We sell handling and machine-tending equipment from a catalogue to small factories and integrators, and we want a six-axis industrial robot arm of our own. The cabinet with amplifiers and controller exists and is not part of this request.

1. Floor mounted, with a reach of 1717 mm from the first axis to the wrist centre. Our cell drawings use this figure.
2. Payload 20 kg, its centre of mass up to 80 mm in front of the tool face and 80 mm off its axis.
3. Axis speeds from base to tool of 170, 170, 175, 335, 345 and 525°/s. Our cycle times are quoted on them.
4. The base axis covers a full circle. The wrist rolls at least 180° and bends at least 120° each way, and the tool turns at least 300° each way.
5. Repeatability ±0.1 mm.
6. No more than 280 kg complete, with lifting points.
7. Our floor plates have four M16 bolts on a 335 mm square, and two 12 mm dowels 260 mm apart on a line 170 mm from the first axis.
8. Tool face to ISO 9409-1-40-4-M6.
9. Supply is three-phase 200 V for the drives and 24 V. Every axis must hold the full load with the power off.
10. IP54, for dust and coolant mist.
11. At least twelve signal wires and one air line for the customer's tool, brought out near the elbow.
12. If control is lost at full speed, stops in the arm must bring the first three axes to rest.
13. Grease points and any battery must be reachable with hand tools, without opening a joint.
14. 400 arms a year, at a factory cost below 12,000 euros each without the cabinet.

We have machining, welding, sheet metal, painting and assembly in house. Regular suppliers make castings, forgings, mouldings, gears, rubber parts and plating.

# The design

**What the load asks of each axis**

I start at the tool. From the wrist's bend axis to the tool face I allow 105 mm, so the load's centre lies 185 mm ahead of that axis and 80 mm to the side, 202 mm away. That gives 20 × 9.81 × 0.202 = 40 N m about the bend axis (J5), and the same about the roll axis (J4) when the wrist is bent square. About the tool axis (J6) it is 20 × 9.81 × 0.08 = 16 N m.

The links follow from the reach: 150 mm from the base axis to the shoulder, a lower arm of 760 mm, and a forearm 795 mm long whose axis passes 140 mm above the elbow. 150 + 760 + √(795² + 140²) = 1717 mm. The 140 mm is needed because the elbow motor (J3) lies across the arm and the J4 motor lies along it. On one level they would want the same space.

The shoulder (J2) is worst with everything stretched out level. The load brings 20 × 9.81 × 1.77 = 347 N m. I estimate the links at 54, 28, 16 and 3 kg, with centres 0.32, 0.8, 1.3 and 1.6 m out, which adds 640 N m. So J2 must hold about 990 N m continuously, and J3 about 320 N m.

**Where the motors sit**

A J3 motor down at the shoulder, driving a crank and push rod, would unload J2. The motor and reducer weigh 18.3 kg, so at the elbow they cost 18.3 × 9.81 × 0.76 = 136 N m. The 990 N m above include that, and the rod, its bearings and its limits on travel go away. J3 therefore drives the elbow directly.

For J5 and J6, motors at the wrist would be heavy where weight counts most. Motors behind the elbow would need nested shafts through the neck, which the cost limit doesn't favour. I put both inside the forearm, 200 and 300 mm behind the wrist, each with a 9 mm toothed belt under a side cover. J6 continues through a pair of mitre gears on the bend axis. One 400 W motor type serves both.

J1 to J3 get two-stage cycloidal reducers of 121 to 1. Their own angular bearings carry the tipping moments, so these joints need no other bearing. J1 and J2 share one size to save cost. J2 is rated at 1078 N m against 990, and J3 at 412 against 320. J1 carries no weight in its direction of turning. Its 2090 N m peak acts on an estimated 185 kg m², its motor included, which reaches full speed in about 0.26 s.

J4 to J6 get strain-wave gears, which are small and nearly free of backlash: 80, 100 and 50 to 1, rated at 63, 52 and 21 N m against about 41, 41 and 16. The J4 and J5 cups are screwed down on diamond-coated shims. Eight M4 screws at 6.2 kN on a 15 mm radius, with friction 0.5, hold 370 N m against J4's peak of 137.

At the specified speeds the motors turn at 3430, 3430, 3530, 4470, 5750 and 4375 rpm. Their limits are 4000 for the first three, 5000 for J4 and 6000 for the last two.

**A full circle without tearing the cables**

The J1 pinion fills the reducer's centre, so the harness has to go round it. It lies in a rotary cable chain between the pedestal and the drum wall, and comes up through the turntable. The chain's bend moves half as far as J1. One conduit then leads to the lower arm and another to a box on the elbow, where 16 user wires and a 6.5 mm air tube come out. Through J4 the wrist's leads are a spiral on a loose acetal spool, and enter the hollow shaft by a side window.

A fixed stop would cost J1 part of its circle. A pivoted dog on the base box swings 23° each way, so J1 meets it only at 182°. Arm and motor bring an estimated 815 J there. The dog is mild steel, 36 by 19 mm, and becomes fully plastic at 19 × 36²/4 × 225 = 1390 N m. Over the 31° (0.54 rad) that it can bend, it takes about 750 J, and I count on 190 J more from the brake. After a crash it is replaced.

**Castings and small parts**

At 400 a year, dies for large castings would have few parts to pay for them, and welded housings would need much fitting. The base, turntable, lower arm, elbow housing, forearm and side covers are sand cast. That asks for draft, cores with open prints, and 3 mm of stock on most machined faces.

The base is cast iron, and the turntable and lower arm are ductile iron, where stiffness matters more than weight. From the elbow outward the castings are aluminium A356, because each kilogram there loads J2 and J3. When J1 accelerates with the arm upright, the forearm twists the lower arm. An open channel is soft in twist, so a deck under the cable way closes it into a box with walls of 8 to 9 mm.

The bores for J2's motor adapter and reducer are cut together, so that pinion and reducer share one axis. Wrist body and head are milled from aluminium block. Shafts and bearing housings are turned. Flat covers are cut by laser, with no tooling to pay for, and their nitrile gaskets by steel-rule die.

J4 runs in a crossed roller bearing and a ball bearing 114 mm behind it. Load, forearm and wrist bring about 230 N m at the front one, so at rest the rear one sees at most 2.0 kN. The two J5 bearings stand 59.5 mm apart. With J4 rolled a quarter turn, 40 N m across them gives 0.67 kN each. Their outer rings are bonded, as aluminium would grow off a press fit.

**Assembly and service**

The J1 motor and reducer go into the turntable from below. The base follows, with chain and harness already laid in it. Then come the J2 drive, the lower arm, and the elbow with the finished forearm and wrist. The covers of the lower arm and the elbow close last.

Belts are reached under the side covers. The encoder battery sits behind the connector plate, which draws out on a spare loop of harness. Grease plugs and screws open from outside or under a cover; for the two J5 screws the belt and its pulley come off first.

**Check against the brief**

- Reach: met, 1717 mm.
- Payload: met on estimated masses at every axis but J2, which isn't shown. It has just under a tenth in hand, and the harness on the arm must still come out of that. Before release its 990 N m must be worked out again from weighed links and harness; above 1078, the lower arm must become lighter or the reducer larger.
- Speeds: met by motor speed on all six axes. Heating in continuous duty is to be tested.
- Travel: met, with J1 ±180°, roll ±200°, bend ±140° and tool ±360°.
- Repeatability: to be tested.
- Mass: estimated at 263 kg before harness and grease, which leaves 17 kg for them. To be weighed. Two lifting eyes are fitted.
- Floor plate and tool face: met, with four 18 mm holes on a 335 mm square and two 12 mm dowel holes 260 mm apart, 170 mm from the axis; four M6 on a 40 mm circle at the tool.
- Supply and holding: met. The J2 brake holds 20 × 121 = 2420 N m against 990, and the others have more than twice their load.
- IP54: gaskets, lip seals and O-rings close the drives, the forearm and the cable boxes, with felt and a labyrinth at the drum's rim. To be tested.
- User lines: met, 16 wires and one air tube.
- Full-speed stops: J1 is missed with its drive on, and to be tested with it off. Dog and brake take an estimated 940 J against 815, but only with the drive switched off, as its peak of 2090 N m would go on adding energy while the dog bends. Over the 10° (0.175 rad) that J1 turns meanwhile, that is 365 J, so with the brake open the dog's 750 J face 1180. Before release a stronger dog, with its pivot, props, base box and the screw that strikes it to match, must take those 1180 J alone. J2 is missed: its polyurethane pads do not take a full-speed crash alone. J3's front stop is sized for the drive's peak force and the load, not for such a crash, so I count J3 as missed too. Before release both joints need steel crush stops in place of the pads and buffers, with stronger lugs and walls behind them, all sized for the moving energy, the weight and the drive's peak torque over their stroke, which may cost some travel. The model has none of these changes yet: it still has the present dog, pads and buffers, and the parts that carry them.
- Grease and battery: met.
- Cost: not costed. Parts and labour must be priced at 400 a year against the 12,000 euros before release. The shared reducer size, the shared wrist motor, sand castings and flat laser-cut covers serve it.

One weak spot I accept: changing the main harness means opening J1. Two more stay open. The elbow's conduit bends to about 85 mm radius at the end of J3, close to its limit of 80; this must be measured on the first arm, and the conduit lengthened if it bends tighter. J4 has no hard stop, so its spiral lead depends on the software limit. It needs a stop just beyond 200° each way, which isn't in the model yet.

design.py (build123d, millimetres) builds the pieces and their assembly, and ends with product, the parts list, where each made piece names the folder of its shop programs. Its other words: bodies: what moves as one, the first standing still; joins: how the copies of a body hold; joints: a tree, each at 0 in the pose drawn; stops: copies that meet at the end of a range; couples: gears, screws, belts and cables; followers: pushed along until they touch; cables: drawn only; order: each copy with the way it comes from, and how far; show: about six seconds of the product at work; stands: false if it is held, hung or bolted down; mounted: what a wall, door or bench holds; pushed: stays until it is moved on; yearly: how many are made in a year; spec: the ratings, loads, sizes and flows of such a product; drives: what moves each axis; tools: tool points with their payload; unit: two parts of one bought reducer or screw. Part 1 of 5:

FILE: design.py
"""Six-axis industrial robot arm: reach 1717 mm, payload 20 kg, 280 kg. The forearm points to -x, the lower arm is on the +y side."""

import math
from collections import namedtuple
from functools import cache

from build123d import *


# ---------------------------------------------------------------- kinds of feature
# A feature stands on a face that looks along "way" at "level"; its spots are (x, y) on Z faces, (x, z) on Y faces, (y, z) on X faces.
Screws = namedtuple("Screws", "way level spots size length head", defaults=["ISO4762"])  # level: under the heads
Holes = namedtuple("Holes", "way level spots d depth kind pitch", defaults=["drill", 0])  # kind: drill (through), point (blind), flat, ream, tap (blind) or thru (tapped through)
Bore = namedtuple("Bore", "way level at d depth rough fit", defaults=[0, False])  # rough: the hole that is there before; a fit is H7, with a lead-in
Spigot = namedtuple("Spigot", "way level at d depth rough")  # a round that is left standing out of the diameter rough
Ramp = namedtuple("Ramp", "way level at d")  # the long lead-in of a bore that an O-ring enters
Flat = namedtuple("Flat", "way level box stock radius", defaults=[0])  # a machined face (u0, u1, v0, v1) and what stands over it; with a radius it is walled in
Turned = namedtuple("Turned", "start outside inside groove ramp", defaults=[(), None, False])  # steps of (diameter, up to z); groove: (root diameter, z, width); ramp: at the far end of its bore
Plate = namedtuple("Plate", "way level thickness")  # level: the face that lies on the casting
Round = namedtuple("Round", "d at")
Gasket = namedtuple("Gasket", "edge screws windows")  # the edge and each window: a Round, or corners

PITCH = {3: 0.5, 4: 0.7, 5: 0.8, 6: 1, 8: 1.25, 10: 1.5, 12: 1.75, 16: 2}
CLEAR = {3: 3.4, 4: 4.5, 5: 5.5, 6: 6.6, 8: 9, 10: 11, 12: 13.5, 16: 17.5}
COUNTERBORE = {3: 6.5, 4: 8, 5: 10, 6: 11, 8: 14.5, 10: 17.5}
HEADS = {"ISO4762": {3: (5.5, 3, 2.5), 4: (7, 4, 3), 5: (8.5, 5, 4), 6: (10, 6, 5), 8: (13, 8, 6), 10: (16, 10, 8), 12: (18, 12, 10), 16: (24, 16, 14)},
         "ISO7380": {3: (5.7, 1.65, 2), 4: (7.6, 2.2, 2.5), 5: (9.5, 2.75, 3), 6: (10.5, 3.3, 4)}, "ISO10642": {4: (8.96, 2.48, 2.5)}}  # diameter, height, key
WAYS = {"+X": (1, 0, 0), "-X": (-1, 0, 0), "+Y": (0, 1, 0), "-Y": (0, -1, 0), "+Z": (0, 0, 1), "-Z": (0, 0, -1)}
PLAY, PILOT_PLAY, WIDE_PLAY = 0.04, 0.02, 0.12  # off every spigot; off those that centre a motor on its cycloidal reducer, whose seats are gauged to H7; off the J1 plate, which holds both itself
TIGHT = 0.01  # each ball bearing has one fast ring and one that is pushed home by hand; in steel, interference and play are this much (half of it on shafts up to 10)
BOND = 0.02  # aluminium would grow off a press fit, so rings in it are bonded in this much play with retaining compound, cured at 60 degrees C
NIP = 0.2  # a cover that clamps a crossed roller bearing stands off its housing by this
DISC_NIP = 0.05  # the same for the J6 clamp disc, which closes it with 10 kN on the ring and then lies solid on the flange shim
GASKET_T, SQUEEZED = 1.5, 1.2  # flat gaskets, free and fitted
LEAD_IN, RAMP_LENGTH, RAMP_ANGLE = 0.5, 2.5, 30
RAMP_RISE = RAMP_LENGTH * math.tan(math.radians(RAMP_ANGLE))  # an O-ring stands 0.6 over its bore
STOCK = 3  # on the machined faces of castings
PRINT = 30  # cores stand this far out of their openings
DRAFT = math.tan(math.radians(1.3))
CENTRE = (0, 0)


def polar(radius, angle, at=CENTRE):
    return at[0] + radius * math.cos(math.radians(angle)), at[1] + radius * math.sin(math.radians(angle))


def ring(radius, count, start=0, at=CENTRE):
    return tuple(polar(radius, start + 360 * k / count, at) for k in range(count))


def swung(corners, angle):
    return [(*polar(math.hypot(u, v), math.degrees(math.atan2(v, u)) + angle), *r) for u, v, *r in corners]


def grid(us, vs):
    return [(u, v) for u in us for v in vs]


def around(half, at=CENTRE):
    return at[0] - half, at[0] + half, at[1] - half, at[1] + half


def centred(size, at=CENTRE):
    return at[0] - size[0] / 2, at[0] + size[0] / 2, at[1] - size[1] / 2, at[1] + size[1] / 2


def boxed(box, radius=0, grow=0):
    u0, u1, v0, v1 = box[0] - grow, box[1] + grow, box[2] - grow, box[3] + grow
    return [(u0, v0, radius), (u1, v0, radius), (u1, v1, radius), (u0, v1, radius)]


def on_gasket(way, seat, thickness):
    """A cover that lies on a gasket on a seat."""
    return Plate(way, seat + sum(WAYS[way]) * SQUEEZED, thickness)


# ---------------------------------------------------------------- links
SHOULDER_OFFSET, SHOULDER_HEIGHT, ARM_LENGTH, ELBOW_OFFSET, FOREARM_LENGTH, WRIST_LENGTH = 150, 505, 760, 140, 795, 105
J2 = (-SHOULDER_OFFSET, SHOULDER_HEIGHT)  # on the turntable
J3 = (0, ARM_LENGTH)  # on the lower arm
J4 = (0, ELBOW_OFFSET)  # on the elbow housing
ARM = Pos(-SHOULDER_OFFSET, 0, SHOULDER_HEIGHT)
ELBOW = ARM * Pos(0, 0, ARM_LENGTH)
WRIST = ELBOW * Pos(-FOREARM_LENGTH, 0, ELBOW_OFFSET)  # forearm and wrist are drawn about the wrist centre

# ---------------------------------------------------------------- bought drives
Cycloid = namedtuple("Cycloid", "flange_d flange_t pilot_d back body_d body_h out_d out_h bolts bolt carrier dowel cranks crank_r pinion_d")
CYCLOID_RATIO, CYCLOID_PINS, SPUR_WIDTH, SPUR_SINK, INPUT_BORE = 121, 40, 12, 3, 40
CARRIER_SCREW, CARRIER_SPIGOT = 10, 5
BIG = Cycloid(244, 25, 182, 22, 200, 52, 160, 67, ring(113, 12, 15), 12,
              tuple(polar(r, 90 + 120 * k + s * a) for k in range(3) for r, a in ((50, 13), (69, 9.5)) for s in (-1, 1)), (0, 60), (30, 150, 270), 36, 18)
SMALL = Cycloid(190, 20, 160, 21, 156, 44, 130, 55, ring(87.5, 16, 11.25), 8,
                tuple(polar(48, 180 * k + a) for k in range(2) for a in (-24, 0, 24)), polar(52, 48), (90, 270), 30, 15)
BIG_CARRIER = [(u, -v) for u, v in BIG.carrier]  # as the base and the lower arm see them
BIG_DOWEL, SMALL_DOWEL = (BIG.dowel[0], -BIG.dowel[1]), (SMALL.dowel[0], ARM_LENGTH - SMALL.dowel[1])
PIN_D, PIN_LENGTH, PIN_HOLE = 6, 16, 9  # dowels and diamond pins that clock the links
# Beside the spigot of a cycloidal reducer the pin is a diamond: its lands bear only round the axis, so with the spigot's play its hole may lie 0.09 nearer to the axis or further from it
PIN_LAND, PIN_WAIST = 1.5, 4  # the width of each land, and across the relieved sides

Frame = namedtuple("Frame", "side corner chamfer flange_t pilot_d pilot_h bolts hole shaft_d shaft_l rotor_d")
FRAME_130 = Frame(130, 83, 77, 12, 110, 5, ring(72.5, 4, 45), 9, 22, 40, 64)  # the standard 130 servo flange: pilot 110, four holes of 9 on 145
FRAME_80 = Frame(80, 52, 39, 8, 70, 3, ring(45, 4, 45), 5.5, 11, 30, 36)
# stator, brake: lengths; cap: wide, high, long; power plug: z, out, radius, its angled end; encoder plug: depth in the cap, out, radius
Motor = namedtuple("Motor", "frame stator brake cap power encoder")
J1_MOTOR = Motor(FRAME_130, 150, 55, (56, 56, 35), (-135, 77, 11, 30), (16, 48, 7))
J2_MOTOR = Motor(FRAME_130, 130, 44, (74, 68, 46), (-105, 136, 16, 56), (23, 108, 8))
J3_MOTOR = Motor(FRAME_130, 92, 32, (64, 62, 44), (-55, 77, 10, -22), None)
J4_MOTOR = Motor(FRAME_80, 66, 30, (48, 48, 22), (-76, 52, 6, 0), (8, 50, 4))
WRIST_MOTOR = Motor(FRAME_80, 58, 29, (48, 48, 21), (-68, 39, 6, 0), (4.5, 26, 4))
ROUND_MOTOR_R, MOTOR_FLUTE = 68, 15  # the flutes pass the heads of the flange screws
CAP_GROOVES, CAP_STEPS, COUPLING_RING = ((2, 20), 4, 2), (3, 4, 34), (17.5, 24)  # along the J2 encoder: places, wide, deep; on two corners of J3's: count, size, long; on the J2 power plug: radius, long
Key = namedtuple("Key", "width length start shaft_d depth")  # DIN 6885 A, square; depth: of its seat in the shaft
MOTOR_KEY, J4_KEY, HUB_KEY, SMALL_KEY = Key(6, 25, 12, FRAME_130.shaft_d, 3.5), Key(4, 12, 16, FRAME_80.shaft_d, 2.5), Key(3, 8, 0, 10, 1.8), Key(2, 10, 0, 8, 1.2)
GEAR_SLEEVE = (36, 10, 50)  # input gear: diameter, from, to

Wave = namedtuple("Wave", "od width bolts bolt cup_d drop boss_d boss_t boss_bore boss_bolts boss_bolt hub_d hub_top shaft_d set_screw")
WAVE_25 = Wave(85, 10, ring(37.5, 12, 15), 4, 63, 21.8, 40, 5.3, 20, ring(15, 8, 22.5), 4, 25, 15.2, 11, 4)
WAVE_20 = Wave(70, 7.5, ring(31, 12, 15), 3, 50.4, 21.3, 32, 4.3, 16, ring(12, 8, 22.5), 3, 21, 12.2, 9, 3)
WAVE_17 = Wave(60, 6.5, ring(27, 12, 15), 3, 42.9, 21.4, 27.2, 3.6, 10, ring(9.5, 6), 5, 19, 11.1, 8, 3)
FRICTION_SHIM, CUP_WASHER_T = 0.2, 2  # under and over a cup's boss; on the shims the J4 and J5 cups hold three times their rated torque
J4_RATIO, J5_RATIO, J6_RATIO = 80, 100, 50

BELT_PITCH, BELT_WIDTH, BELT_BACK, BELT_LAND, BELT_TOOTH = 5, 9, 1.2, 0.57, 1.5  # HTD 5M
PULLEY_WIDTH, PULLEY_Y, PULLEY_TEETH, J5_BELT, J6_BELT = 12, 64.5, 20, 100, 140  # both belts run one to one
PITCH_RADIUS = PULLEY_TEETH * BELT_PITCH / (2 * math.pi)
MOTOR_HUB, MOTOR_HUB_SET = (20, 14), -7.5  # of a motor's pulley: diameter, length; its set screw
BEVEL_MODULE, BEVEL_TEETH, BEVEL_FACE, BEVEL_BACK, BEVEL_HUB, BEVEL_SET = 1.25, 20, 5, 21, 18, 17
BEVEL_SHIM = (13.5, 1)  # behind each mitre gear, picked from 0.7 to 1.3 to set the backlash


def belt_centres(belt):
    return (belt - PULLEY_TEETH) * BELT_PITCH / 2


BEARING_686, BEARING_698, BEARING_6900 = (6, 13, 5), (8, 19, 6), (10, 22, 6)  # bore, outside, width
WAVE_WASHER = (10, 12.6, 0.2, 0.8)  # bore, outside, sheet, fitted height; it is 1.18 high when free
J4_BEARING, J4_TAIL_BEARING, J5_BEARING, J5_IDLE_BEARING, J6_BEARING = (70, 100, 13), (40, 52, 7), (60, 78, 10), (50, 65, 7), (40, 65, 10)
J4_SEAL, J4_TAIL_SEAL, J5_SEAL, J5_IDLE_SEAL, J6_SEAL = (80, 92, 6), (40, 52, 5), (70, 78, 4), (55, 65, 4), (50, 58, 4)
SEAL_OVERSIZE, SEAL_SLEEVE = 0.2, (0.3, 11)  # on a lip seal's diameter; the hard sleeve under the J4 seal: wall, length
CORD, GROOVE_DEPTH, GROOVE_WIDTH = 3, 2.4, 4.15  # O-rings in grooves, squeezed by a fifth
THIN_CORD, RECESS_DEPTH, RECESS_WIDTH = 2, 1.6, 2.8  # O-rings round pilots and bearings, squeezed by a fifth
MOTOR_RECESS = (FRAME_130.pilot_d + 2 * RECESS_WIDTH, RECESS_DEPTH)
PLUG = (10, 1, 8, 14, 3)  # DIN 908 M10x1: thread, pitch, length, collar, its height
GREASE_SCREW, GREASE_HOLE = 6, 4  # a set screw, as long as it is wide, shuts each drilled grease way of J4 to J6
LEAD_GLAND, GLAND_NUT = (16, 1.5), (36, 4.5)  # the sensor lead's gland; the conduit gland's lock nut: across flats, thick
TERMINAL, BRANCH_TERMINAL = (9.5, 1, 6.7, 8.3, 21.8), (9.5, 0.8, 4.9, 7.3, 17.8)  # M5 ring terminals, in the base and on the trunk's branches: ring, its thickness, sleeve, from, to
EARTH_WASHER = (5.3, 10, 0.6)  # toothed, under each terminal
EARTH_STACK, BRANCH_STACK = EARTH_WASHER[2] + TERMINAL[1], EARTH_WASHER[2] + BRANCH_TERMINAL[1]
GLAND, SOCKET, UNION, LEAD_ELBOW = (32, 1.5), (20, 1), (14, 1), (12, 1)  # threads of the conduit gland, user socket, air union and lead elbow
CONDUIT_D, GLAND_BEND, GLAND_SOCKET = 40, 38, 20
SADDLE, SADDLE_SPAN, SADDLE_SEAT = (72, 32, 46), 58, 31  # wide, long, high; between its screws; under their heads
GLAND_WAYS = {"motor trunk": (-7, 0), "encoder trunk": (2, -7.5), "user wires": (2, 7.5), "air": (8.5, 0)}  # the holes of the rubber inserts in glands and saddles
JUNCTION = (36, 16, 22, 26)  # harness plug pair: long, wide, high, between its screws

# ---------------------------------------------------------------- base
FOOT, FOOT_T, FOOT_CORNER, FOOT_HOLE, FOOT_HOLES = 375, 20, 18, 18, grid((-167.5, 167.5), (-167.5, 167.5))
DOWEL_D, DOWELS = 12, grid((-130, 130), (-170,))
DATUM, DATUM_WIDTH = 200, 60
DRUM_R, DRUM_TOP, DRUM_WALL, FLOOR_T, SOLE = 195.5, 162, 10, 16, 5  # the datum pads and the box stand clear of the floor by SOLE
PEDESTAL_R, J1_OUTPUT, RECESS_D, RECESS_H = 107, 70, 190, 45
BOX_END, BOX_HALF, BOX_TOP, BOX_WALL, BOX_FRAME = 308, 108, 135, 13, 17
DRAIN_LUG, DRAIN = (48, 90, 38), (69, 22)  # from y, to y, high; the plug's y, z
GASKET_SEAT = BOX_END - SQUEEZED
CONNECTOR_PLATE = on_gasket("+X", GASKET_SEAT, 5)
PLATE_FACE = BOX_END + CONNECTOR_PLATE.thickness
SOCKET_FLANGE = on_gasket("+X", PLATE_FACE, 4)
BOX_FACE, BOX_MOUTH = (-BOX_HALF, BOX_HALF, SOLE, BOX_TOP), (BOX_WALL + 2 - BOX_HALF, BOX_HALF - BOX_WALL - 2, SOLE + BOX_WALL, BOX_TOP - BOX_WALL - 1)
BOX_FACE_R, BOX_MOUTH_R = 3, 8
Socket = namedtuple("Socket", "at flange cutout holes side")  # side: that of its locking lever
MAIN_SOCKET = Socket((66, 69), (43, 113), (35, 86), grid((-16, 16), (-51.5, 51.5)), 1)  # heavy-duty connector, size 16 B, for a hood with top entry
SIGNAL_SOCKET = Socket((4, 69), (43, 93), (35, 66), grid((-16, 16), (-41.5, 41.5)), -1)  # size 10 B
SOCKETS, SOCKET_HEIGHT = (MAIN_SOCKET, SIGNAL_SOCKET), 24
SOCKET_LEVER, LEVER_T = [(-7, 8, 3), (12, 8, 6), (38, 26, 4), (36, 38, 4), (-7, 38, 4)], 1.2  # a cheek of the lever, shut
LEVER_PIVOT, LEVER_GRIP = (0, 14), (32, 31)
BASE_SOCKET, BASE_UNION, GREASE_UNION = grid((-74,), (101, 66, 36))
GREASE_WAY, GREASE_BOSS = (40, 58), (109, 13, 72)  # from the J1 reducer down at this x, and out at this z through a boss on the pedestal: its face, half width, top
BOARD_AT, BOARD, BOARD_HOLES, STANDOFF = (-39, 54), (64, 38, 1.6), grid((-27, 27), (-14, 14)), (5.5, 8, 5)  # standoff: across flats, length, depth of its thread
BATTERY_AT, CELL, HOLDER = (35, 60), (14.5, 50.5), (56, 18, 2, 68)  # holder: long, wide, its floor, between its screws
HOOD_T, HOOD_BEND, HOOD_HALF, HOOD_TOP, HOOD_X, HOOD_SIDE_X, HOOD_FOOT, HOOD_LIP, HOOD_BACK = 2, 2, 78, 214, (250, 311), (264, 305), 20, 42, 137
HOOD_HOLES = [(260, -60), (301, 60)], 5
SENSOR_D, SENSOR_Z, SENSOR_X, SENSOR_LEAD = 12, 184, (227.5, 272.5), (286, 45)  # its nuts set it 2.5 from the pad on the rim
EARTH_SPOTS = (-32, 112), SENSOR_LEAD  # on the connector plate, and on the floor of the box where cutter and driver reach it through the gland's hole
EARTH_BOSS = (12, 21)  # on that floor: diameter, faced top
# The harness rolls in a rotary cable chain. Its bend moves half as far as J1, and has 25 degrees to spare at the fixed end and 40 at the moving one
CHAIN_R, CHAIN_Z, CHAIN_H, CHAIN_WALL, CHAIN_LINK = (130, 181), (FLOOR_T, 150.5), 26, 2, 10  # radii; bottom and top; a run's height; its walls; degrees a link
CHAIN_FIXED, LOOP_TURN, CHAIN_MOVING = -50, -165, -35  # angles of its ends and of its bend
LAYERS = 8, 18.5  # of the lines, from the chain's outside
# The upper run glides on a shelf where the bend never comes, so that 120 degrees of it at most hang between the shelf and an end, and along a bored band of the wall
GLIDE_HALF, GLIDE_T, GLIDE_SEAT, GLIDE_SINK = 58, 4, 120, 9.4  # degrees to each side, thickness, underside, countersinks
GLIDE_RAMP, GLIDE_BEND = (15, 24, 12), 4  # its ends are bent down: angle, length, corners; radius
BEAM, BEAM_Z = (132, 298, -60, 60), 107  # cast under the roof of the box, it holds the J1 stop and reaches into the drum to carry the shelf
SERVICE_TURN, SERVICE_TOP = 45, 106  # the spare loop that lets the connector plate be drawn out
CLAMP_ANGLE, CLAMP_T, FOOT_R, FOOT_HALF, FOOT_H = -40, 12, (116, 122), 13, 9  # the clamp; its foot and the chain's: inner radius and screws, half width, height
FOOT_BOLTS, CHAIN_FOOT = grid(FOOT_R[1:], (-7, 7)), CHAIN_FIXED - 7
# The J1 stop: at 182 degrees a screw head under the rim has swung a dog against one of two on the box. The dog is soft, bends in a crash and is then renewed.
STRIKER_R, STOP_SCREW, DOG_PIVOT, DOG_SWING = 209, 16, (286, 0), 23
DOG_LENGTH, DOG_WIDTH, DOG_PROP, DOG_NOSE, DOG_T = 91, 36, 42, 12, 19  # from the pivot to its nose; it tapers from where it is propped
DOG_PINS = [(DOG_PIVOT[0] + u, s * v) for u, v in swung([(-DOG_PROP, (DOG_WIDTH + HEADS["ISO4762"][STOP_SCREW][0]) / 2)], -DOG_SWING) for s in (-1, 1)]
DOG_PAD, PIVOT_SCREW, PIVOT_HEAD = (226, 270, -60, 60), (16, 30, 12, 18), (24, 11, 8)  # ISO 7379: shoulder and its length, thread and its length; its head and key
PIVOT_SINK = PIVOT_SCREW[1] - DOG_T - 1  # the shoulder stands in a bored seat, and leaves the milled dog 1 of end play
FELT = (185.5, 191.5, 4.5)  # on the drum's top, squeezed by a third: radii, thickness

J1_CARRIER_SCREWS = Screws("-Z", J1_OUTPUT - 20, BIG_CARRIER, CARRIER_SCREW, 35)
CONNECTOR_PLATE_SCREWS = Screws("+X", PLATE_FACE, grid((-100, -34, 34, 100), (SOLE + 7, BOX_TOP - 7)), 5, 14)
MAIN_SOCKET_SCREWS = Screws("+X", SOCKET_FLANGE.level + SOCKET_FLANGE.thickness, [(s.at[0] + u, s.at[1] + v) for s in SOCKETS for u, v in s.holes], 4, 10)
BOARD_SCREWS = Screws("-X", BOX_END - STANDOFF[1] - BOARD[2], [(BOARD_AT[0] + v, BOARD_AT[1] + u) for u, v in BOARD_HOLES], 3, 6)
HOLDER_SCREWS = Screws("-X", BOX_END - STANDOFF[1] - HOLDER[2], grid(BATTERY_AT[:1], (BATTERY_AT[1] - HOLDER[3] / 2, BATTERY_AT[1] + HOLDER[3] / 2)), 3, 6)
STANDOFFS = [*BOARD_SCREWS.spots, *HOLDER_SCREWS.spots]
BASE_EARTH_SCREWS = [Screws(way, level + sum(WAYS[way]) * EARTH_STACK, [at], 5, 8) for way, level, at in zip(("-X", "+Z"), (BOX_END, EARTH_BOSS[1]), EARTH_SPOTS)]
CLAMP_SCREWS = Screws("+Z", FLOOR_T + FOOT_H, swung(FOOT_BOLTS, CLAMP_ANGLE) + swung(FOOT_BOLTS, CHAIN_FOOT), 5, 16)
GLIDE_SCREWS = Screws("+Z", GLIDE_SEAT + GLIDE_T - (GLIDE_SINK - HEADS["ISO10642"][4][0]) / 2, grid((144, 164), (-42, 42)), 4, 12, "ISO10642")
DOG_STOP_SCREWS = Screws("+Z", BOX_TOP, DOG_PINS, STOP_SCREW, 25)
HOOD_SCREWS = Screws("+Z", BOX_TOP + HOOD_T, grid((273, 296), (-90, 90)), 5, 10)

# ---------------------------------------------------------------- turntable
DECK, DECK_T, RIM_R, RIM_SEAT_R, RIM_RING = 165, 11, 227, 222, (196.5, 5)  # the ring under the rim: inner radius, thickness
TUB_R, TUB_WALL, TUB_STEP, TUB_KNEE, TUB_TOP, TUB_LOW, TUB_LEAN, TUB_SIDE = 189, 11, 215, 280, 346, 300, 16, -130
TUB_SLOPE = [(78, 346), (125, 295), (195, 235)]  # the wall falls away behind
HUB_R, HUB_TOP, HUB_BORE, HARNESS_HOLE = 128, 195, 190, (136, 178, -22, 22)
# radius and layer in the chain, place in the grommet, diameter: the eight lines that rise through the turntable
HARNESS = {"J2 motor": (138.5, 0, (144, -13), 11), "J1 motor": (150.5, 0, (153, -6), 10), "motor trunk": (162, 0, (162, -13), 10), "encoder trunk": (173, 0, (171, -6), 8),
           "J2 encoder": (138.5, 1, (144, 6), 6), "J1 encoder": (150.5, 1, (153, 13), 6), "user wires": (162, 1, (162, 6), 8), "air": (173, 1, (171, 13), 6.5)}
UPRIGHT_Y, UPRIGHT_R, UPRIGHT_EDGE, WEB_EDGE, GUSSET_Y = (15, 95), 134, 28, 7, 76  # in front, under the axis, a web fills the rounded edge and runs into the shelf
UPRIGHT_FRONT, UPRIGHT_BACK = (-148, 268), [(6, 420), (60, 395), (150, 300), (150, 268)]
LEG_HOLLOW = [(-144, 290), (-222, 408, 6), (-170, 470), (-34, 490), (-16, 410), (-60, 290)]
MOTOR_WELL = [(-78, 280), (-78, 388), (-2, 428), (230, 428), (230, 280)]
MOTOR_LIFT = [(ROUND_MOTOR_R + 3, 432), (42, 460)]  # radius, up to z: the J1 motor is lifted 40, tilted to the back and drawn out
WELL_DRAIN = (200, (-45, DECK + DECK_T + 3.5), 6, 33)  # x, place, diameter, depth
HUB_DRAIN = (12, 16, 4)  # a notch through the hub, between two screws, empties the basin round the J1 motor onto the deck: width at floor and top, radius
SHELF, SHELF_Z, SHELF_EDGE = [(-215, -152, 16), (-128, -152, 10), (-128, 30, 4), (-192, 30, 4), (-215, -60, 200)], (337, 355), 3
SHELF_ROOT, SHELF_ROOT_Z = [(-146, -112, 16), (-120, -112, 10), (-120, 30, 2), (-183, 30, 2), (-178, -48, 100)], 284
# tapped bosses for the user's cable clips, on the shelf, at its root and behind the shoulder: way, face, place, radius, foot
CLIP_BOSSES, CLIP_THREAD = [("+Z", 362, (-136, -140), 7, 350), ("-Y", 8, (-186, 398), 7, 20), ("-Y", 30, (-4, 474), 11, 64)], (6, 10)
EYES, EYE_SEAT, EYE_BOSS_R, EYE = grid((68,), (-119, 119)), 360, 17, (12, 20.5, 30, 10, 54, 30)  # DIN 580: thread, length, collar, its height, ring outside and inside
FRONT_PAD, RIM_PAD = (-193, 28, 216, 256), (-226, 24, 191)  # x, half width, from z, to z; x, half width, top
RIM_PLUGS, RIM_PLUG_SEAT, RIM_SCALLOP = [polar(200, a) for a in (-60, 60)], 183, (15, 26)  # the scallop round each: radius, height
MARK_LUGS, GREASE_OUTLET = [(-196, -151, 70, 94, 652), (-160, -114, 74, 93, 649)], ((-206, 54), 10, 631)  # x, x, y, y, top; centre, radius, seat
MARK_HOLES = grid((-183, -161), (84,))  # a setting gauge is screwed on here
RING_PAD, STOP_Y = (144, 30, 57, 70), (90, 130)  # radius, from and to angle, from y
FRONT_STOP, BACK_STOP = [(-143, 342), (-100, 342), (-100, 285), (-140, 285), (-154, 315)], [(-12, 448), (18, 436), (34, 400), (6, 390)]
SIDE_PLATE, SIDE_PLATE_EDGE, SIDE_WINDOW = Plate("-Y", TUB_SIDE - 1, 2), [(-96, 228, 6), (122, 228, 6), (122, 286, 10), (70, 343, 10), (-96, 343, 20)], (-60, 10, 250, 312)
TURNTABLE_GLAND, GLAND_PAD = (10, 252), (194, 24.5)
# the seats of the J1 and J2 drives
J1_SEAT = J1_OUTPUT + BIG.out_h
J1_PLATE = Turned(-3, [(HUB_BORE - WIDE_PLAY, 8), (2 * HUB_R + 1, 8 + DECK - J1_SEAT)], [(172, 0), MOTOR_RECESS, (FRAME_130.pilot_d, 6), (60, 12), (BIG.pilot_d, 8 + DECK - J1_SEAT)],
                  (HUB_BORE - 2 * GROOVE_DEPTH, 0, GROOVE_WIDTH), True)
J1_MOTOR_Z = DECK + J1_PLATE.outside[0][1]
J1_PLATE_DOWEL, J1_INLET = (-113, 0), (-76, 0)
J2_MOTOR_Y, J2_SEAT, ADAPTER_D, ADAPTER_T, ADAPTER_SPIGOT = 17, 78, 190, 20, (155, 32)  # the spigot centres and seals it, inside its screws
J2_ADAPTER = Turned(0, [(ADAPTER_D - 0.5, ADAPTER_T), (ADAPTER_SPIGOT[0] - PILOT_PLAY, ADAPTER_SPIGOT[1])], [MOTOR_RECESS, (FRAME_130.pilot_d, 6), (60, ADAPTER_T - 2), (144, ADAPTER_SPIGOT[1])],
                    (ADAPTER_SPIGOT[0] - 2 * GROOVE_DEPTH, ADAPTER_T + 4, GROOVE_WIDTH))
ADAPTER_BOLTS, ADAPTER_SINK, J2_INLET, J2_FEED = [polar(85.5, 90 * k + a) for k in range(4) for a in (-16, 16)], 9, (-72.5, 0), (-70, 0)
WEB_Y, WEB_HOLE = (J2_MOTOR_Y + ADAPTER_T, J2_SEAT - BIG.back - 2), ADAPTER_SPIGOT[0] - 2 * STOCK  # its bore is cut together with the reducer's seat

RIM_SCREWS = Screws("-Z", DECK - RIM_RING[1], [polar(213, a) for a in range(-150, 151, 30)], 6, 16, "ISO7380")
STRIKER_SCREWS = Screws("-Z", RIM_SCREWS.level, [(-STRIKER_R, 0)], STOP_SCREW, 30)
SEALING_WASHER = (5, 11, 2)  # its rubber face shuts the holes of the chain screws in the cast deck
CHAIN_SCREWS = Screws("+Z", DECK + DECK_T + SEALING_WASHER[2], [polar(r, CHAIN_MOVING - 5) for r in (142, 156)], 5, 22)
J1_CASE_SCREWS = Screws("-Z", J1_SEAT - BIG.flange_t, BIG.bolts, BIG.bolt, 70)
J1_MOTOR_SCREWS = Screws("+Z", J1_MOTOR_Z + FRAME_130.flange_t, FRAME_130.bolts, 8, 22)
J2_CASE_SCREWS = Screws("+Y", J2_SEAT + BIG.flange_t, [(J2[0] + u, J2[1] + v) for u, v in BIG.bolts], BIG.bolt, 45)
ADAPTER_SCREWS = Screws("-Y", J2_MOTOR_Y + ADAPTER_SINK, [(J2[0] + u, J2[1] + v) for u, v in ADAPTER_BOLTS], 8, 20)
J2_MOTOR_SCREWS = Screws("-Y", J2_MOTOR_Y - FRAME_130.flange_t, [(J2[0] + u, J2[1] + v) for u, v in FRAME_130.bolts], 8, 22)
SIDE_PLATE_SCREWS = Screws("-Y", SIDE_PLATE.level - SIDE_PLATE.thickness, [*grid((-78, 22), (243, 321)), (86, 298)], 5, 12, "ISO7380")

# ---------------------------------------------------------------- lower arm, about J2
ARM_TOP, ARM_WALL, ARM_DRAFT = 246, 8, math.tan(math.radians(1.7))
SHOULDER_DISC, ELBOW_DISC = (108, 98, 166, 172), (100, 96, 133, 151)  # radius at the rim, skirt's end, floor, rim
SHOULDER_SKIRT, ELBOW_SKIRT = [(130, 98), (131, 140, 25)], [(98.5, 96)]  # radius, y
SKIRT_BORE, SKIRT_DEPTH = BIG.flange_d + 4, 20  # the shoulder's skirt runs round the reducer's flange and screw heads, so it is bored together with the carrier's seat
SKIRT_CAST = SKIRT_BORE - 2 * STOCK
SHOULDER_RECESS, ELBOW_RECESS = [(SKIRT_CAST / 2 + 0.5, 97), (SKIRT_CAST / 2 - 0.5, 121, 4), (104, 132, 4), (103, 149, 3)], [(91, 95), (90, 117, 4)]
ARM_ROWS = [(20, -107, 104, 112, 24, 8), (90, -106, 82, 116, 38, 12), (130, -104, 54, 130, 36, 14), (170, -100, 38, 140, 32, 14), (205, -96, 33, 140, 28, 14),
            (260, -96, 32, 140, 25, 12), (515, -96, 32, 140, 10, 12), (600, -101, 30, 117, 7, 34), (655, -103, 42, 101, 7, 34), (695, -103, 70, 100, 7, 16),
            (750, -102, 94, 99, 7, 7)]  # z, front, back, inner face, radius in front and behind
ARM_WAIST, ARM_SLOPE_END, ARM_FLOOR = (143, 517), 746, 149
ARM_MIDDLE, ARM_DECK, DECK_Z = -32, 196, (58, 130, 575, 668)  # a deck under the cable way closes the arm into a box against torsion; it ramps down into both discs
CORE_HOLES, CORE_HOLE_D, BOX_FLOOR = grid((ARM_MIDDLE,), (260, 345, 430)), 40, 158  # the box's core stands on three prints; its floor over the shoulder
SADDLES_Z, SADDLE_PAD = (200, 490), ARM_DECK + 2
SCALLOPS, SCALLOP_D, SCALLOP_FLOOR = grid((-85, 21), (196, 500)), 36, 166
ARM_POCKETS = [(-86, -58, 540, 596, 141), (-40, -10, 540, 596, 141), (-88, -68, 610, 646, 126), (-56, -26, 610, 646, 126)]  # x, x, z, z, floor
WEB_POCKETS, WEB_POCKET_FLOOR = [(-48, -22, z, z + 46) for z in (226, 426)], 164  # in the inner face of the waist
SHOULDER_LUG, BACK_LUG, BACK_PAD = (-57, -12, 110, 186, 100), (-16, 36, 602, 634, 97), (43, 222, 262, 150)
CORNER_PAD = (-92.5, -60, 228, 264, 146)  # it fills the rounded front edge
STOP_PAD, STOP_PAD_AT = (28, 44, 15, 3, 22), (115, 162)  # wide, high, thick, its steel plate, between its screws; y, z
Buffer = namedtuple("Buffer", "d high stud length")
FRONT_BUFFER, REAR_BUFFER, J3_STOPS = Buffer(30, 15, 8, 10), Buffer(22, 10, 6, 10), (-151, 80.5)  # the stops of J3
ELBOW_LUG, REAR_BUFFER_AT = (-88, -62, 645, 668, 74), (85, 657)
CONDUIT_Y = SADDLE_PAD + SADDLE[2] / 2
J2_OUTPUT = J2_SEAT + BIG.out_h
J3_MOTOR_Y, J3_SEAT, J3_INLET = 22, 58, (0, -73)
ARM_EARTH = ((7, 300), 9, ARM_DECK + 3)  # a boss on the deck: place, radius, face
J3_OUTPUT = J3_SEAT + SMALL.out_h
ARM_COVER, ARM_COVER_BOX = Plate("+Y", ARM_TOP, 2), (-96, 32, 152, 513)

J2_CARRIER_SCREWS = Screws("+Y", J2_OUTPUT + 12, BIG_CARRIER, CARRIER_SCREW, 30)
J3_CARRIER_SCREWS = Screws("+Y", J3_OUTPUT + 12, [(u, J3[1] + v) for u, v in SMALL.carrier], CARRIER_SCREW, 30)
ARM_COVER_SCREWS = Screws("+Y", ARM_TOP + ARM_COVER.thickness, grid((-85, 21), (170, 478)), 5, 12, "ISO7380")
SADDLE_SCREWS = Screws("+Y", SADDLE_PAD + SADDLE_SEAT, grid((ARM_MIDDLE - SADDLE_SPAN / 2, ARM_MIDDLE + SADDLE_SPAN / 2), SADDLES_Z), 5, 40)
PAD_HOLES = grid((0,), (-STOP_PAD[4] / 2, STOP_PAD[4] / 2))
PAD_SCREWS = [Screws(way, x + sum(WAYS[way]) * STOP_PAD[3], [(STOP_PAD_AT[0], STOP_PAD_AT[1] + v) for _, v in PAD_HOLES], 6, 12, "ISO7380") for way, x in zip(("-X", "+X"), SHOULDER_LUG)]
ARM_EARTH_SCREWS = Screws("+Y", ARM_EARTH[2] + BRANCH_STACK, ARM_EARTH[:1], 5, 8)

# ---------------------------------------------------------------- elbow housing, about J3
ELBOW_R, ELBOW_ROOM_R, ELBOW_Y = 104, 95.5, (-102, 92)
BARREL_R, BARREL_ROOM_R, BARREL_X, NOSE_R, NOSE_X = 73, 65, (-194, 112), 68, -168
REAR_X, REAR_MOUTH_R, BULKHEAD_X = -55, 60, (-63, -50)
CROWN_ROWS = [(-70, 187), (-64, 189), (-31, 214), (0, 215), (31, 214), (64, 189), (70, 187)]  # y, top
CHEEK_ROWS = [(-79, 128), (-76, 158), (-68, 165), (0, 181), (79, 178)]
LEDGE = (-150, 76, 197)  # along the cable side: from x, to y, top
CHEEK_BOTTOM = 60
GUSSET, GUSSET_HALF, GUSSET_HOLE = [(-152, 95), (-146, 62), (-92, -22), (-40, 40), (-40, 95)], 46, (-100, 53)
DRUM_LUG, DRUM_LUG_Y = [(-88, -28, 4), (-124, -34, 6), (-104, -74, 6), (-66, -68, 4)], (48, ELBOW_LUG[4] - 3)  # the zero mark of J3
STRIKER_X = ELBOW_LUG[1] + REAR_BUFFER.high  # the boss that meets the rear buffer, and the cheek's relief beside it, as they lie at the stop
STRIKER, STRIKER_Y = swung([(STRIKER_X, -84, 2), (STRIKER_X, -119, 3), (-24, -123, 8), (-24, -94, 2)], -J3_STOPS[0]), (40, ELBOW_Y[1])
CHEEK_RELIEF = swung(boxed((-100, STRIKER_X + 3, -150, -70)), -J3_STOPS[0])
TOP_RIBS, TOP_RIB, TOP_BOSS_R = (-140, -65), (8, 38, 216), 8  # thickness, to the bosses, top
NOSE_PLUG, REAR_PLUG = (-177, 210), (74, 217)  # x, seat
SIDE_BOX, SIDE_BOX_Y, SIDE_BOX_WALL = [(-192, 188, 12), (-148, 188, 12), (-107, 118, 12), (-114, 90, 12), (-192, 90, 12)], 148, 6
FRONT_BUFFER_AT, BUFFER_BOSS = (-160, 132), ((-186, -110, 84, 103), 80, 142)  # under the cable box; the boss inside, from wall to wall: box, from y, to y
BUFFER_RIB, BUFFER_RIB_Z = [(-190, 82), (-160, 82, 3), (-160, 73, 3), (-177, 66, 6), (-177, 44), (-190, 44)], (90, 120)  # a bracket on the front wall props that boss on the nose
SOCKET_BOSS = ((-218, -176, 79, 139), 19, 74)  # box, radius, from y
ELBOW_GLAND, ELBOW_SOCKET, ELBOW_UNION, ELBOW_JUNCTIONS = (-140, 116), (-198, 121), (-197, 93), [(-166, 164), (-166, 146)]
COVER_EARTH = (-165, 131), 225  # inside the cable box cover: place, and the angle of its terminal
CHEEK_Y, CHEEK_COVER_BOX, CHEEK_WINDOW = 77, (-46, 94, 108, 176), (-28, 76, 123, 161)
BOX_COVER, DRUM_COVER, REAR_COVER, CHEEK_COVER = on_gasket("+Y", SIDE_BOX_Y, 5), on_gasket("-Y", ELBOW_Y[0], 3), on_gasket("+X", BARREL_X[1], 3), on_gasket("+Y", CHEEK_Y, 3)
BOX_COVER_EDGE = [*SIDE_BOX[:4], (-176, 90, 0), (-182, 79, 12), (-218, 79, 19), (-218, 139, 19), (-192, 139, 0)]
DRUM_COVER_R, LEAD_AT = 101.5, (78, 12)
J4_BEARING_X, J4_SPLINE_X, J4_MOTOR_X = -183, -43, -13  # the bearing's back, the circular spline's seat, the motor's face
J4_BOSS_X = J4_SPLINE_X - WAVE_25.drop
RETAINER_X = BARREL_X[0] - NIP
J4_REAR_SEAL_X, NOSE_WALL_X = -165, -160  # a second lip seal shuts the bearing's grease room behind its plug
# the pieces of the J4 drive
RETAINER = Turned(0, [(134, 12)], [(J4_BEARING[1], 2 - NIP), (88, 6), (J4_SEAL[1], 12)])
J4_SHAFT = Turned(-8.8, [(J4_BEARING[0] - TIGHT, 0), (J4_SEAL[0], J4_REAR_SEAL_X - J4_BEARING_X + 1), (42, 91), (J4_TAIL_BEARING[0] - TIGHT, J4_BOSS_X - FRICTION_SHIM - J4_BEARING_X),
                         (WAVE_25.boss_bore - PLAY, 127)], [(30, 90), (0, 127)])
SHAFT_WINDOW, WRIST_LEADS = (20, 68, 89), ((82, 7), (75, 6))  # wide, from, to; the twin lead that enters here through a grommet: place, diameter
LEAD_SLANT, LEAD_OFFSET, GROMMET_LIP = 30, 9, 2  # the lead passes the grommet at this angle, so far beside the axis
COIL_R, COIL_PITCH, COIL_ANGLE = 34, 19.5, 810
# A loose spool keeps the coil off the shaft and off the heads of its screws; it lies between those heads and the grommet
SPOOL = Turned(J4_SHAFT.outside[1][1] + HEADS["ISO4762"][6][1], [(82, 28), (48, SHAFT_WINDOW[1] - GROMMET_LIP - 0.5)], [(42.5, SHAFT_WINDOW[1] - GROMMET_LIP - 0.5)])
LEAD_CLAMP, LEAD_CLAMP_Y, LEAD_CLAMP_X = (-182, -141, 146, 160), (70, 82), (-146.5, -153.5)  # it holds the coil's other end, on a boss in the cable box: box; seat and top; its two ways
LEAD_CLAMP_Z, LEAD_BOSS = sum(LEAD_CLAMP[2:]) / 2, (-190, -161, 145, 161)
GEAR_CASE = Turned(-40, [(60, -20), (84 - PLAY, 0), (110, 25)], [(J4_TAIL_BEARING[1] + BOND, -22), (48, -16.5), (66, J4_SPLINE_X - BULKHEAD_X[1]), (WAVE_25.od, 25)])
J4_MOTOR_PLATE = Turned(0, [(110, 12), (WAVE_25.od - PLAY, 15)], [(FRAME_80.pilot_d, 4), (30, 15)])
RETAINER_BOLTS, RETAINER_SINK, SHAFT_BOLTS, GEAR_CASE_BOLTS = ring(58, 6), 4.5, ring(28, 8, 22.5), ring(49, 4, 20)
SHAFT_DOWEL, RETAINER_VENT, J4_PORTS = (28, 0), (0, 4.5), grid((-7, 7), (7.5,))


def on_j4(spots):
    return [(u, ELBOW_OFFSET + v) for u, v in spots]


J3_CASE_SCREWS = Screws("+Y", J3_SEAT + SMALL.flange_t, SMALL.bolts, SMALL.bolt, 35)
J3_MOTOR_SCREWS = Screws("-Y", J3_MOTOR_Y - FRAME_130.flange_t, FRAME_130.bolts, 8, 25)
DRUM_COVER_SCREWS = Screws("-Y", DRUM_COVER.level - DRUM_COVER.thickness, ring(97, 6), 4, 10, "ISO7380")
REAR_COVER_SCREWS = Screws("+X", REAR_COVER.level + REAR_COVER.thickness, on_j4(ring(66.5, 6, 30)), 4, 10)
CHEEK_COVER_SCREWS = Screws("+Y", CHEEK_COVER.level + CHEEK_COVER.thickness, grid((-38, 3, 45, 86), (115, 169)), 4, 10, "ISO7380")
BOX_COVER_SCREWS = Screws("+Y", BOX_COVER.level + BOX_COVER.thickness, [(-184, 180), (-153, 180), (-134, 148), (-119.5, 97.5), (-168, 97), (-212, 105)], 4, 12)
COVER_EARTH_SCREWS = Screws("-Y", BOX_COVER.level - BRANCH_STACK, COVER_EARTH[:1], 5, 8)
LEAD_CLAMP_SCREWS = Screws("+Y", LEAD_CLAMP_Y[1], grid((-176, -166), (LEAD_CLAMP_Z,)), 4, 20)
RETAINER_SCREWS = Screws("-X", RETAINER_X - RETAINER.outside[0][1] + RETAINER_SINK, on_j4(RETAINER_BOLTS), 4, 16)
GEAR_CASE_SCREWS = Screws("+X", J4_MOTOR_X, on_j4(GEAR_CASE_BOLTS), 5, 45)
J4_SPLINE_SCREWS = Screws("+X", J4_SPLINE_X + WAVE_25.width, on_j4(WAVE_25.bolts), WAVE_25.bolt, 20)
J4_CUP_SCREWS = Screws("+X", J4_BOSS_X + WAVE_25.boss_t + CUP_WASHER_T, on_j4(WAVE_25.boss_bolts), WAVE_25.boss_bolt, 14)
J4_MOTOR_SCREWS = Screws("+X", J4_MOTOR_X + FRAME_80.flange_t, on_j4(FRAME_80.bolts), 5, 14)

# ---------------------------------------------------------------- forearm, about the wrist centre
FOREARM_R, FOREARM_SPAN, FOREARM_HALF, FOREARM_WALL = 56, 378, 60, 7
NECK_R, NECK_BORE_R, NECK_RIB_T, NECK_RIB_R = 31, 23, 12, 45
COLLAR_R, COLLAR_X = 67, (573, 587)
HUB_X = FOREARM_LENGTH + J4_BEARING_X - J4_BEARING[2]  # the shoulder on the bearing's inner ring
HUB_SPIGOT, HUB_BORE_R = 4, 18
FORK_GAP, FORK_BOSS, FORK_BORE, FORK_SEAT = 52, (42.5, 49), 76, 52  # half the gap; y and radius of the bosses; bore; y of the carriers' seats
WEDGE, WEDGE_HALF, WEDGE_FACET = [(82, 6), (147, 56)], 37, 18  # the nose between the fork's arms: x, half height
BAY, BAY_FLOOR, BAY_WALL = (128, 412, -44, 44), 46, 36
J5_MOTOR_X, J6_MOTOR_X = belt_centres(J5_BELT), belt_centres(J6_BELT)
MOTOR_WINDOW, PLUG_WINDOW = 43, (366, 404, -30, 30)
MOTOR_PLATE, MOTOR_PLATE_HOLES, MOTOR_PLATE_SLIDE = (120, 82, 5), grid((-52, 52), (-26, 26)), 4
HOOK_HOLE = ((52, 0), 6)  # a spring balance pulls here to set the belt's tension
FOREARM_JUNCTION = (385, 0)
COVER_SKIRT, COVER_H, COVER_FACE_R, COVER_WALL, COVER_RIM_R, COVER_NOTCH, COVER_THREAD = 6, 21, 38, 3.5, 44.5, 10, 10
COVER_BOLTS = [*grid([FOREARM_SPAN * k / 4 for k in range(5)], (-51.5, 51.5)), (-51.5, 0), (FOREARM_SPAN + 51.5, 0)]
CARRIER_BOLTS, CARRIER_FLANGE = ring(42.5, 6, 30), (93, 55.5)

SHAFT_SCREWS = Screws("+X", FOREARM_LENGTH + J4_BEARING_X + J4_SHAFT.outside[1][1], SHAFT_BOLTS, 6, 45)
COVER_SCREWS = [Screws(w, s * (FOREARM_HALF + SQUEEZED + COVER_SKIRT), COVER_BOLTS, 4, 14) for w, s in (("+Y", 1), ("-Y", -1))]
CARRIER_SCREWS = [Screws(w, s * CARRIER_FLANGE[1], CARRIER_BOLTS, 4, 12) for w, s in (("+Y", 1), ("-Y", -1))]
MOTOR_PLATE_SCREWS = [Screws(w, s * (BAY_FLOOR + MOTOR_PLATE[2]), [(x + u, v) for u, v in MOTOR_PLATE_HOLES], 4, 12) for w, s, x in (("+Y", 1, J5_MOTOR_X), ("-Y", -1, J6_MOTOR_X))]
WRIST_MOTOR_SCREWS = [Screws(w, s * (BAY_FLOOR - FRAME_80.flange_t), [(x + u, v) for u, v in FRAME_80.bolts], 5, 14) for w, s, x in (("-Y", 1, J5_MOTOR_X), ("+Y", -1, J6_MOTOR_X))]

# ---------------------------------------------------------------- wrist; its round pieces are drawn along their distance from the wrist centre
WRIST_HALF, WRIST_FRONT, WRIST_HEIGHT, WRIST_EDGE = 40.5, 55, 44, 1.5
J5_BOSS, J5_BEARING_Y, J5_IDLE_Y, SEAL_Y, CHAMBER = 22, 24, 27, 36, (44, 14.5)
# the pieces of the J5 and J6 drives
J5_SPLINE, J5_SEAT = J5_BOSS + WAVE_20.drop, J5_BOSS - FRICTION_SHIM
J5_KEY = Key(3, 10, J5_SPLINE + 1, WAVE_20.shaft_d, 1.8)
PIVOT_SHIM = 0.5  # picked from 0.3 to 0.7, so that the two J5 bearings have no end play
J5_CARRIER = Turned(J5_BEARING_Y, [(J5_BEARING[0] - TIGHT, 34), (66, 35), (J5_SEAL[0], 41.5), (FORK_BORE - PLAY, FORK_SEAT), CARRIER_FLANGE], [(53, J5_SPLINE), (WAVE_20.od, CARRIER_FLANGE[1])])
J5_CAP = Turned(J5_SPLINE + WAVE_20.width, [(WAVE_20.od - PLAY, 58), (26, 63.5)], [(52, 52), (23, 56.5), (BEARING_698[1] + BOND, 62.5), (15, 63.5)])
# The bearing in the cap alone locates the J5 input shaft. The pilot bearing slides in the clamp, on a wave washer that takes up 0.35 either way
J5_CLAMP = Turned(18, [(WAVE_20.boss_bore - PLAY, J5_BOSS + WAVE_20.boss_t), (WAVE_20.boss_d, 31.3), (18, 36.3)], [(0, 31.3 - WAVE_WASHER[3]), (BEARING_686[1] + TIGHT, 36.3)])
J5_SHAFT = Turned(31.3, [(BEARING_686[0] + TIGHT / 2, 36.3), (7.4, 37.5), (12, J5_SPLINE), (WAVE_20.shaft_d - PLAY / 2, 55.5), (BEARING_698[0] - TIGHT / 2, PULLEY_Y + PULLEY_WIDTH)])
INPUT_HOUSING = Turned(BEVEL_BACK, [(30, J5_IDLE_Y), (J5_IDLE_BEARING[0] - TIGHT, 34), (J5_IDLE_SEAL[0], 41.5), (FORK_BORE - PLAY, FORK_SEAT + PIVOT_SHIM), CARRIER_FLANGE, (30, 63)],
                       [(BEARING_6900[1] + TIGHT, 27), (18, 57), (BEARING_6900[1] + TIGHT, 63)])
SHAFT_END, SHAFT_SEAT, SHAFT_SHOULDER = BEARING_6900[0] - PLAY / 2, BEARING_6900[0] + TIGHT / 2, 12.5
CROSS_SHAFT = Turned(9, [(SHAFT_END, BEVEL_BACK), (SHAFT_SEAT, 27), (SHAFT_SHOULDER, 57), (SHAFT_SEAT, 63), (SHAFT_END, PULLEY_Y + PULLEY_WIDTH)])

J6_BOSS, J6_BEARING_AT = 80, 83
J6_SPLINE = J6_BOSS - WAVE_17.drop
CARTRIDGE = Turned(BEVEL_BACK, [(28 - PLAY, 41.5), (57, 45.5), (30, 46.5)], [(BEARING_6900[1] + TIGHT, 27), (18, 40.5), (BEARING_6900[1] + TIGHT, 46.5)])
J6_SHAFT = Turned(9, [(SHAFT_END, BEVEL_BACK), (SHAFT_SEAT, 27), (SHAFT_SHOULDER, 40.5), (SHAFT_SEAT, 46.5), (WAVE_17.shaft_d - PLAY / 2, J6_SPLINE)])
# The sleeve carries the circular spline, so that the two splines are meshed in the head before the generator enters. Squeezed by the head's screws, it holds three times the peak torque
SLEEVE = Turned(WRIST_FRONT, [(J6_BEARING[1] - PLAY, J6_BEARING_AT)], [(WAVE_17.od, J6_SPLINE), (46, 78), (54, J6_BEARING_AT)])
J5_PULLEY_KEY, J6_PULLEY_KEY = SMALL_KEY._replace(start=PULLEY_Y + 1), HUB_KEY._replace(start=PULLEY_Y + 2)
BEVEL_KEY, J6_KEY = HUB_KEY._replace(start=11), SMALL_KEY._replace(start=47.5)
WRIST_PORTS, HEAD_PORT = (((-8, 0), 26), ((-48, 0), 16)), (225, 88)  # over and under the mitre gears and the J6 gear, with their walls; over the J6 bearing: angle, place
CLAMP_DISC = Turned(J6_BOSS, [(48, J6_BEARING_AT), (J6_BEARING[0] - PLAY, J6_BEARING_AT + 3)], [(WAVE_17.boss_bore + 0.3, J6_BEARING_AT + 3)])
FLANGE_SHIM, FLANGE_SHIM_AT = 0.5, CLAMP_DISC.outside[1][1] + DISC_NIP  # picked from 0.36 to 0.6 in steps of 0.02 to the measured ring, flange and disc, so that every wrist has this nip
HEAD_FLATS, HEAD_SQUARE, HEAD_SQUARE_END, HEAD_END, HEAD_EDGE, HEAD_RING = 86, 82, 65, 97, 2.5, (70, 98.5)
HEAD_START, HEAD_BOLTS = WRIST_FRONT + NIP, ring(48, 4, 45)
# ISO 9409-1-40-4-M6 tool flange; its register stands 6.5 clear of the head
TOOL_FLANGE = Turned(73, [(WAVE_17.boss_bore - PLAY, FLANGE_SHIM_AT + FLANGE_SHIM), (J6_BEARING[0] - TIGHT, J6_BEARING_AT + J6_BEARING[2]), (50, WRIST_LENGTH)], [(0, 99), (25, WRIST_LENGTH)])
TOOL_BOLTS, TOOL_DOWEL = ring(20, 4, 45), [(0, 20)]

J5_CUP_SCREWS = Screws("+Y", J5_CLAMP.outside[1][1], WAVE_20.boss_bolts, WAVE_20.boss_bolt, 16)
J5_SPLINE_SCREWS = Screws("+Y", J5_CAP.outside[0][1], WAVE_20.bolts, WAVE_20.bolt, 20)
J5_GREASE_SCREWS = Screws("+Y", J5_SPLINE_SCREWS.level, grid((0,), (-21, 21)), 5, 6, "ISO7380")
J6_SPLINE_SCREWS = Screws("+X", WAVE_17.width - J6_SPLINE, WAVE_17.bolts, WAVE_17.bolt, 12)
CARTRIDGE_SCREWS = Screws("-X", -CARTRIDGE.outside[1][1], ring(24, 4, 45), 3, 10)
J6_CUP_SCREWS = Screws("+X", WAVE_17.boss_t + CUP_WASHER_T - J6_BOSS, WAVE_17.boss_bolts, WAVE_17.boss_bolt, 20)
HEAD_SCREWS = Screws("-X", -HEAD_SQUARE_END, HEAD_BOLTS, 5, 20)


def junction_screws(plate, *spots):
    return Screws(plate.way, plate.level + plate.thickness, [(u + s * JUNCTION[3] / 2, v) for u, v in spots for s in (-1, 1)], 4, 12, "ISO7380")


ELBOW_JUNCTION_SCREWS, FOREARM_JUNCTION_SCREWS = junction_screws(BOX_COVER, *ELBOW_JUNCTIONS), junction_screws(Plate("+Y", BAY_WALL, 5), FOREARM_JUNCTION)


# ================================================================ sketches and features
def point(way, level, at=CENTRE):
    return Vector({"X": (level, *at), "Y": (at[0], level, at[1]), "Z": (*at, level)}[way[-1]])


def facing(way, level, at=CENTRE):
    """A place on a face, with z along the way."""
    return Plane(point(way, level, at), x_dir=(0, 1, 0) if way[-1] == "X" else (1, 0, 0), z_dir=WAYS[way]).location


def outline(axis, level, corners):
    """A sketch across the axis through corners (u, v) or (u, v, radius)."""
    spots, runs = [point(axis, level, c[:2]) for c in corners], []
    for k, (p, c) in enumerate(zip(spots, corners)):
        a, b = (spots[k - 1] - p).normalized(), (spots[(k + 1) % len(spots)] - p).normalized()
        half, r = math.radians(a.get_angle(b)) / 2, c[2] if len(c) > 2 else 0
        runs.append((p + a * (r / math.tan(half)), p + (a + b).normalized() * (r / math.sin(half) - r), p + b * (r / math.tan(half))) if r else (p,))
    edges = []
    for run, after in zip(runs, runs[1:] + runs[:1]):
        edges += [Edge.make_three_point_arc(*run)] if len(run) > 1 else []
        edges += [Edge.make_line(run[-1], after[0])] if (run[-1] - after[0]).length > 1e-6 else []
    return Face(Wire(edges))


def rectangle(axis, level, box, radius=0, grow=0):
    return outline(axis, level, boxed(box, radius, grow))


def disc(axis, level, radius, at=CENTRE):
    return Face(Wire.make_circle(radius, Plane(facing("+" + axis, level, at))))


def grown(corners, by):
    """The corners of a convex outline, moved outward."""
    spots, out = [Vector(*c[:2]) for c in corners], []
    for k, (p, c) in enumerate(zip(spots, corners)):
        a, b = (spots[k - 1] - p).normalized(), (spots[(k + 1) % len(spots)] - p).normalized()
        q = p - (a + b).normalized() * (by / math.sin(math.radians(a.get_angle(b)) / 2))
        out.append((q.X, q.Y, *(r + by for r in c[2:])))
    return out


def prism(sketch, axis, to, mode=Mode.ADD):
    """Extrudes a sketch along the axis up to a level."""
    run = to - sketch.center().dot(Vector(WAYS["+" + axis]))
    extrude(sketch, amount=abs(run), dir=WAYS[("+" if run > 0 else "-") + axis], mode=mode)


def drafted(axis, root, tip, box, radius, mode=Mode.ADD, slope=DRAFT):
    """A block that has the size box at its tip and grows toward its root."""
    more = slope * abs(tip - root)
    loft([rectangle(axis, root, box, radius + more, more), rectangle(axis, tip, box, radius)], ruled=True, mode=mode)


def spun(corners, place=Location(), mode=Mode.ADD):
    """Revolves corners (r, z) or (r, z, radius) about the z axis of a place."""
    revolve(outline("Y", 0, corners).moved(place), Axis.Z.located(place), mode=mode)


def tapped(screws, level, thru=0):
    """The threads for these screws in a face at level; thru: the wall, if they go through it."""
    pitch = PITCH[screws.size]
    return Holes(screws.way, level, screws.spots, screws.size, thru or math.ceil(screws.length - abs(screws.level - level) + 1.5 * pitch - 0.01), "thru" if thru else "tap", pitch)


def cleared(screws, depth, level=None):
    """The clearance holes for these screws, depth under their heads; counterbored if they start at another level."""
    sunk = [Holes(screws.way, level, screws.spots, COUNTERBORE[screws.size], abs(level - screws.level), "flat")] if level is not None else []
    return [*sunk, Holes(screws.way, screws.level, screws.spots, CLEAR[screws.size], depth)]


def cored_seat(way, level, at, d, depth, hole, fit=False):
    """A seat that is cast with stock on its wall and on its floor, round a smaller hole."""
    return Bore(way, level - sum(WAYS[way]) * (depth - STOCK), at, d - 2 * STOCK - 1, STOCK, hole), Bore(way, level, at, d, depth, d - 2 * STOCK, fit)


def sealed_seat(way, level, at, d, depth, rough):
    """A bearing's seat with the recess for an O-ring round its mouth; the cover that presses on both stands off by NIP."""
    sunk = RECESS_DEPTH - NIP
    return Bore(way, level - sum(WAYS[way]) * sunk, at, d, depth - sunk, rough, True), Bore(way, level, at, d + 2 * RECESS_WIDTH, sunk, rough)


def key_seat(key):
    return Flat("+X", key.shaft_d / 2 - key.depth, (-key.width / 2, key.width / 2, key.start, key.start + key.length), key.depth, key.width / 2)


def port(way, level, spots, thread, wall):
    return Holes(way, level, spots, thread[0], wall, "thru", thread[1])


def dowelled(way, level, at):
    return Holes(way, level, [at], PIN_D, PIN_HOLE, "ream")


def grease_way(way, level, spots, wall):
    return [Holes(way, level, spots, GREASE_SCREW, GREASE_SCREW + 2, "tap", PITCH[GREASE_SCREW]), Holes(way, level, spots, GREASE_HOLE, wall)]


def hole_profile(h):
    """Corners (r, z) of a hole whose mouth is at z = 0. Under a blind thread the core hole runs on 1.5 pitches, to the drill's point."""
    r, tip = h.d / 2, 1 / math.tan(math.radians(59))
    if h.kind == "tap":
        core, deep = round(h.d - h.pitch, 1) / 2, h.depth + 1.5 * h.pitch
        return [(0, 0), (r, 0), (r, -h.depth), (core, -h.depth), (core, -deep), (0, -deep - core * tip)]
    return [(0, 0), (r, 0), (r, -h.depth), (0, -h.depth - r * tip * (h.kind in ("point", "ream")))]


def swept(corners):
    return Solid.revolve(outline("Y", 0, corners), 360, Axis.Z)


def machine(cuts, place=Location()):
    """Takes the machined features off the part that is being built."""
    faces, holes = [], []
    for c in cuts:
        if isinstance(c, Flat):
            faces.append(Solid.extrude(rectangle(c.way, c.level, c.box, c.radius), Vector(WAYS[c.way]) * c.stock))
        elif isinstance(c, Bore):
            r, lead = c.d / 2, LEAD_IN * c.fit
            faces.append(swept([(0, 0), (r + lead, 0), *([(r, -lead)] if lead else []), (r, -c.depth), (0, -c.depth)]).moved(facing(c.way, c.level, c.at)))
        elif isinstance(c, Ramp):
            faces.append(swept([(0, 0), (c.d / 2 + RAMP_RISE, 0), (c.d / 2, -RAMP_LENGTH), (0, -RAMP_LENGTH)]).moved(facing(c.way, c.level, c.at)))
        elif isinstance(c, Spigot):
            r, far = c.d / 2, c.rough / 2
            faces.append(swept([(r - LEAD_IN, 0), (far, 0), (far, -c.depth), (r, -c.depth), (r, -LEAD_IN)]).moved(facing(c.way, c.level, c.at)))
        else:
            hole = swept(hole_profile(c))
            holes += [hole.moved(facing(c.way, c.level, at)) for at in c.spots]
    for tools in filter(None, (faces, holes)):
        add([tool.moved(place) for tool in tools], mode=Mode.SUBTRACT)
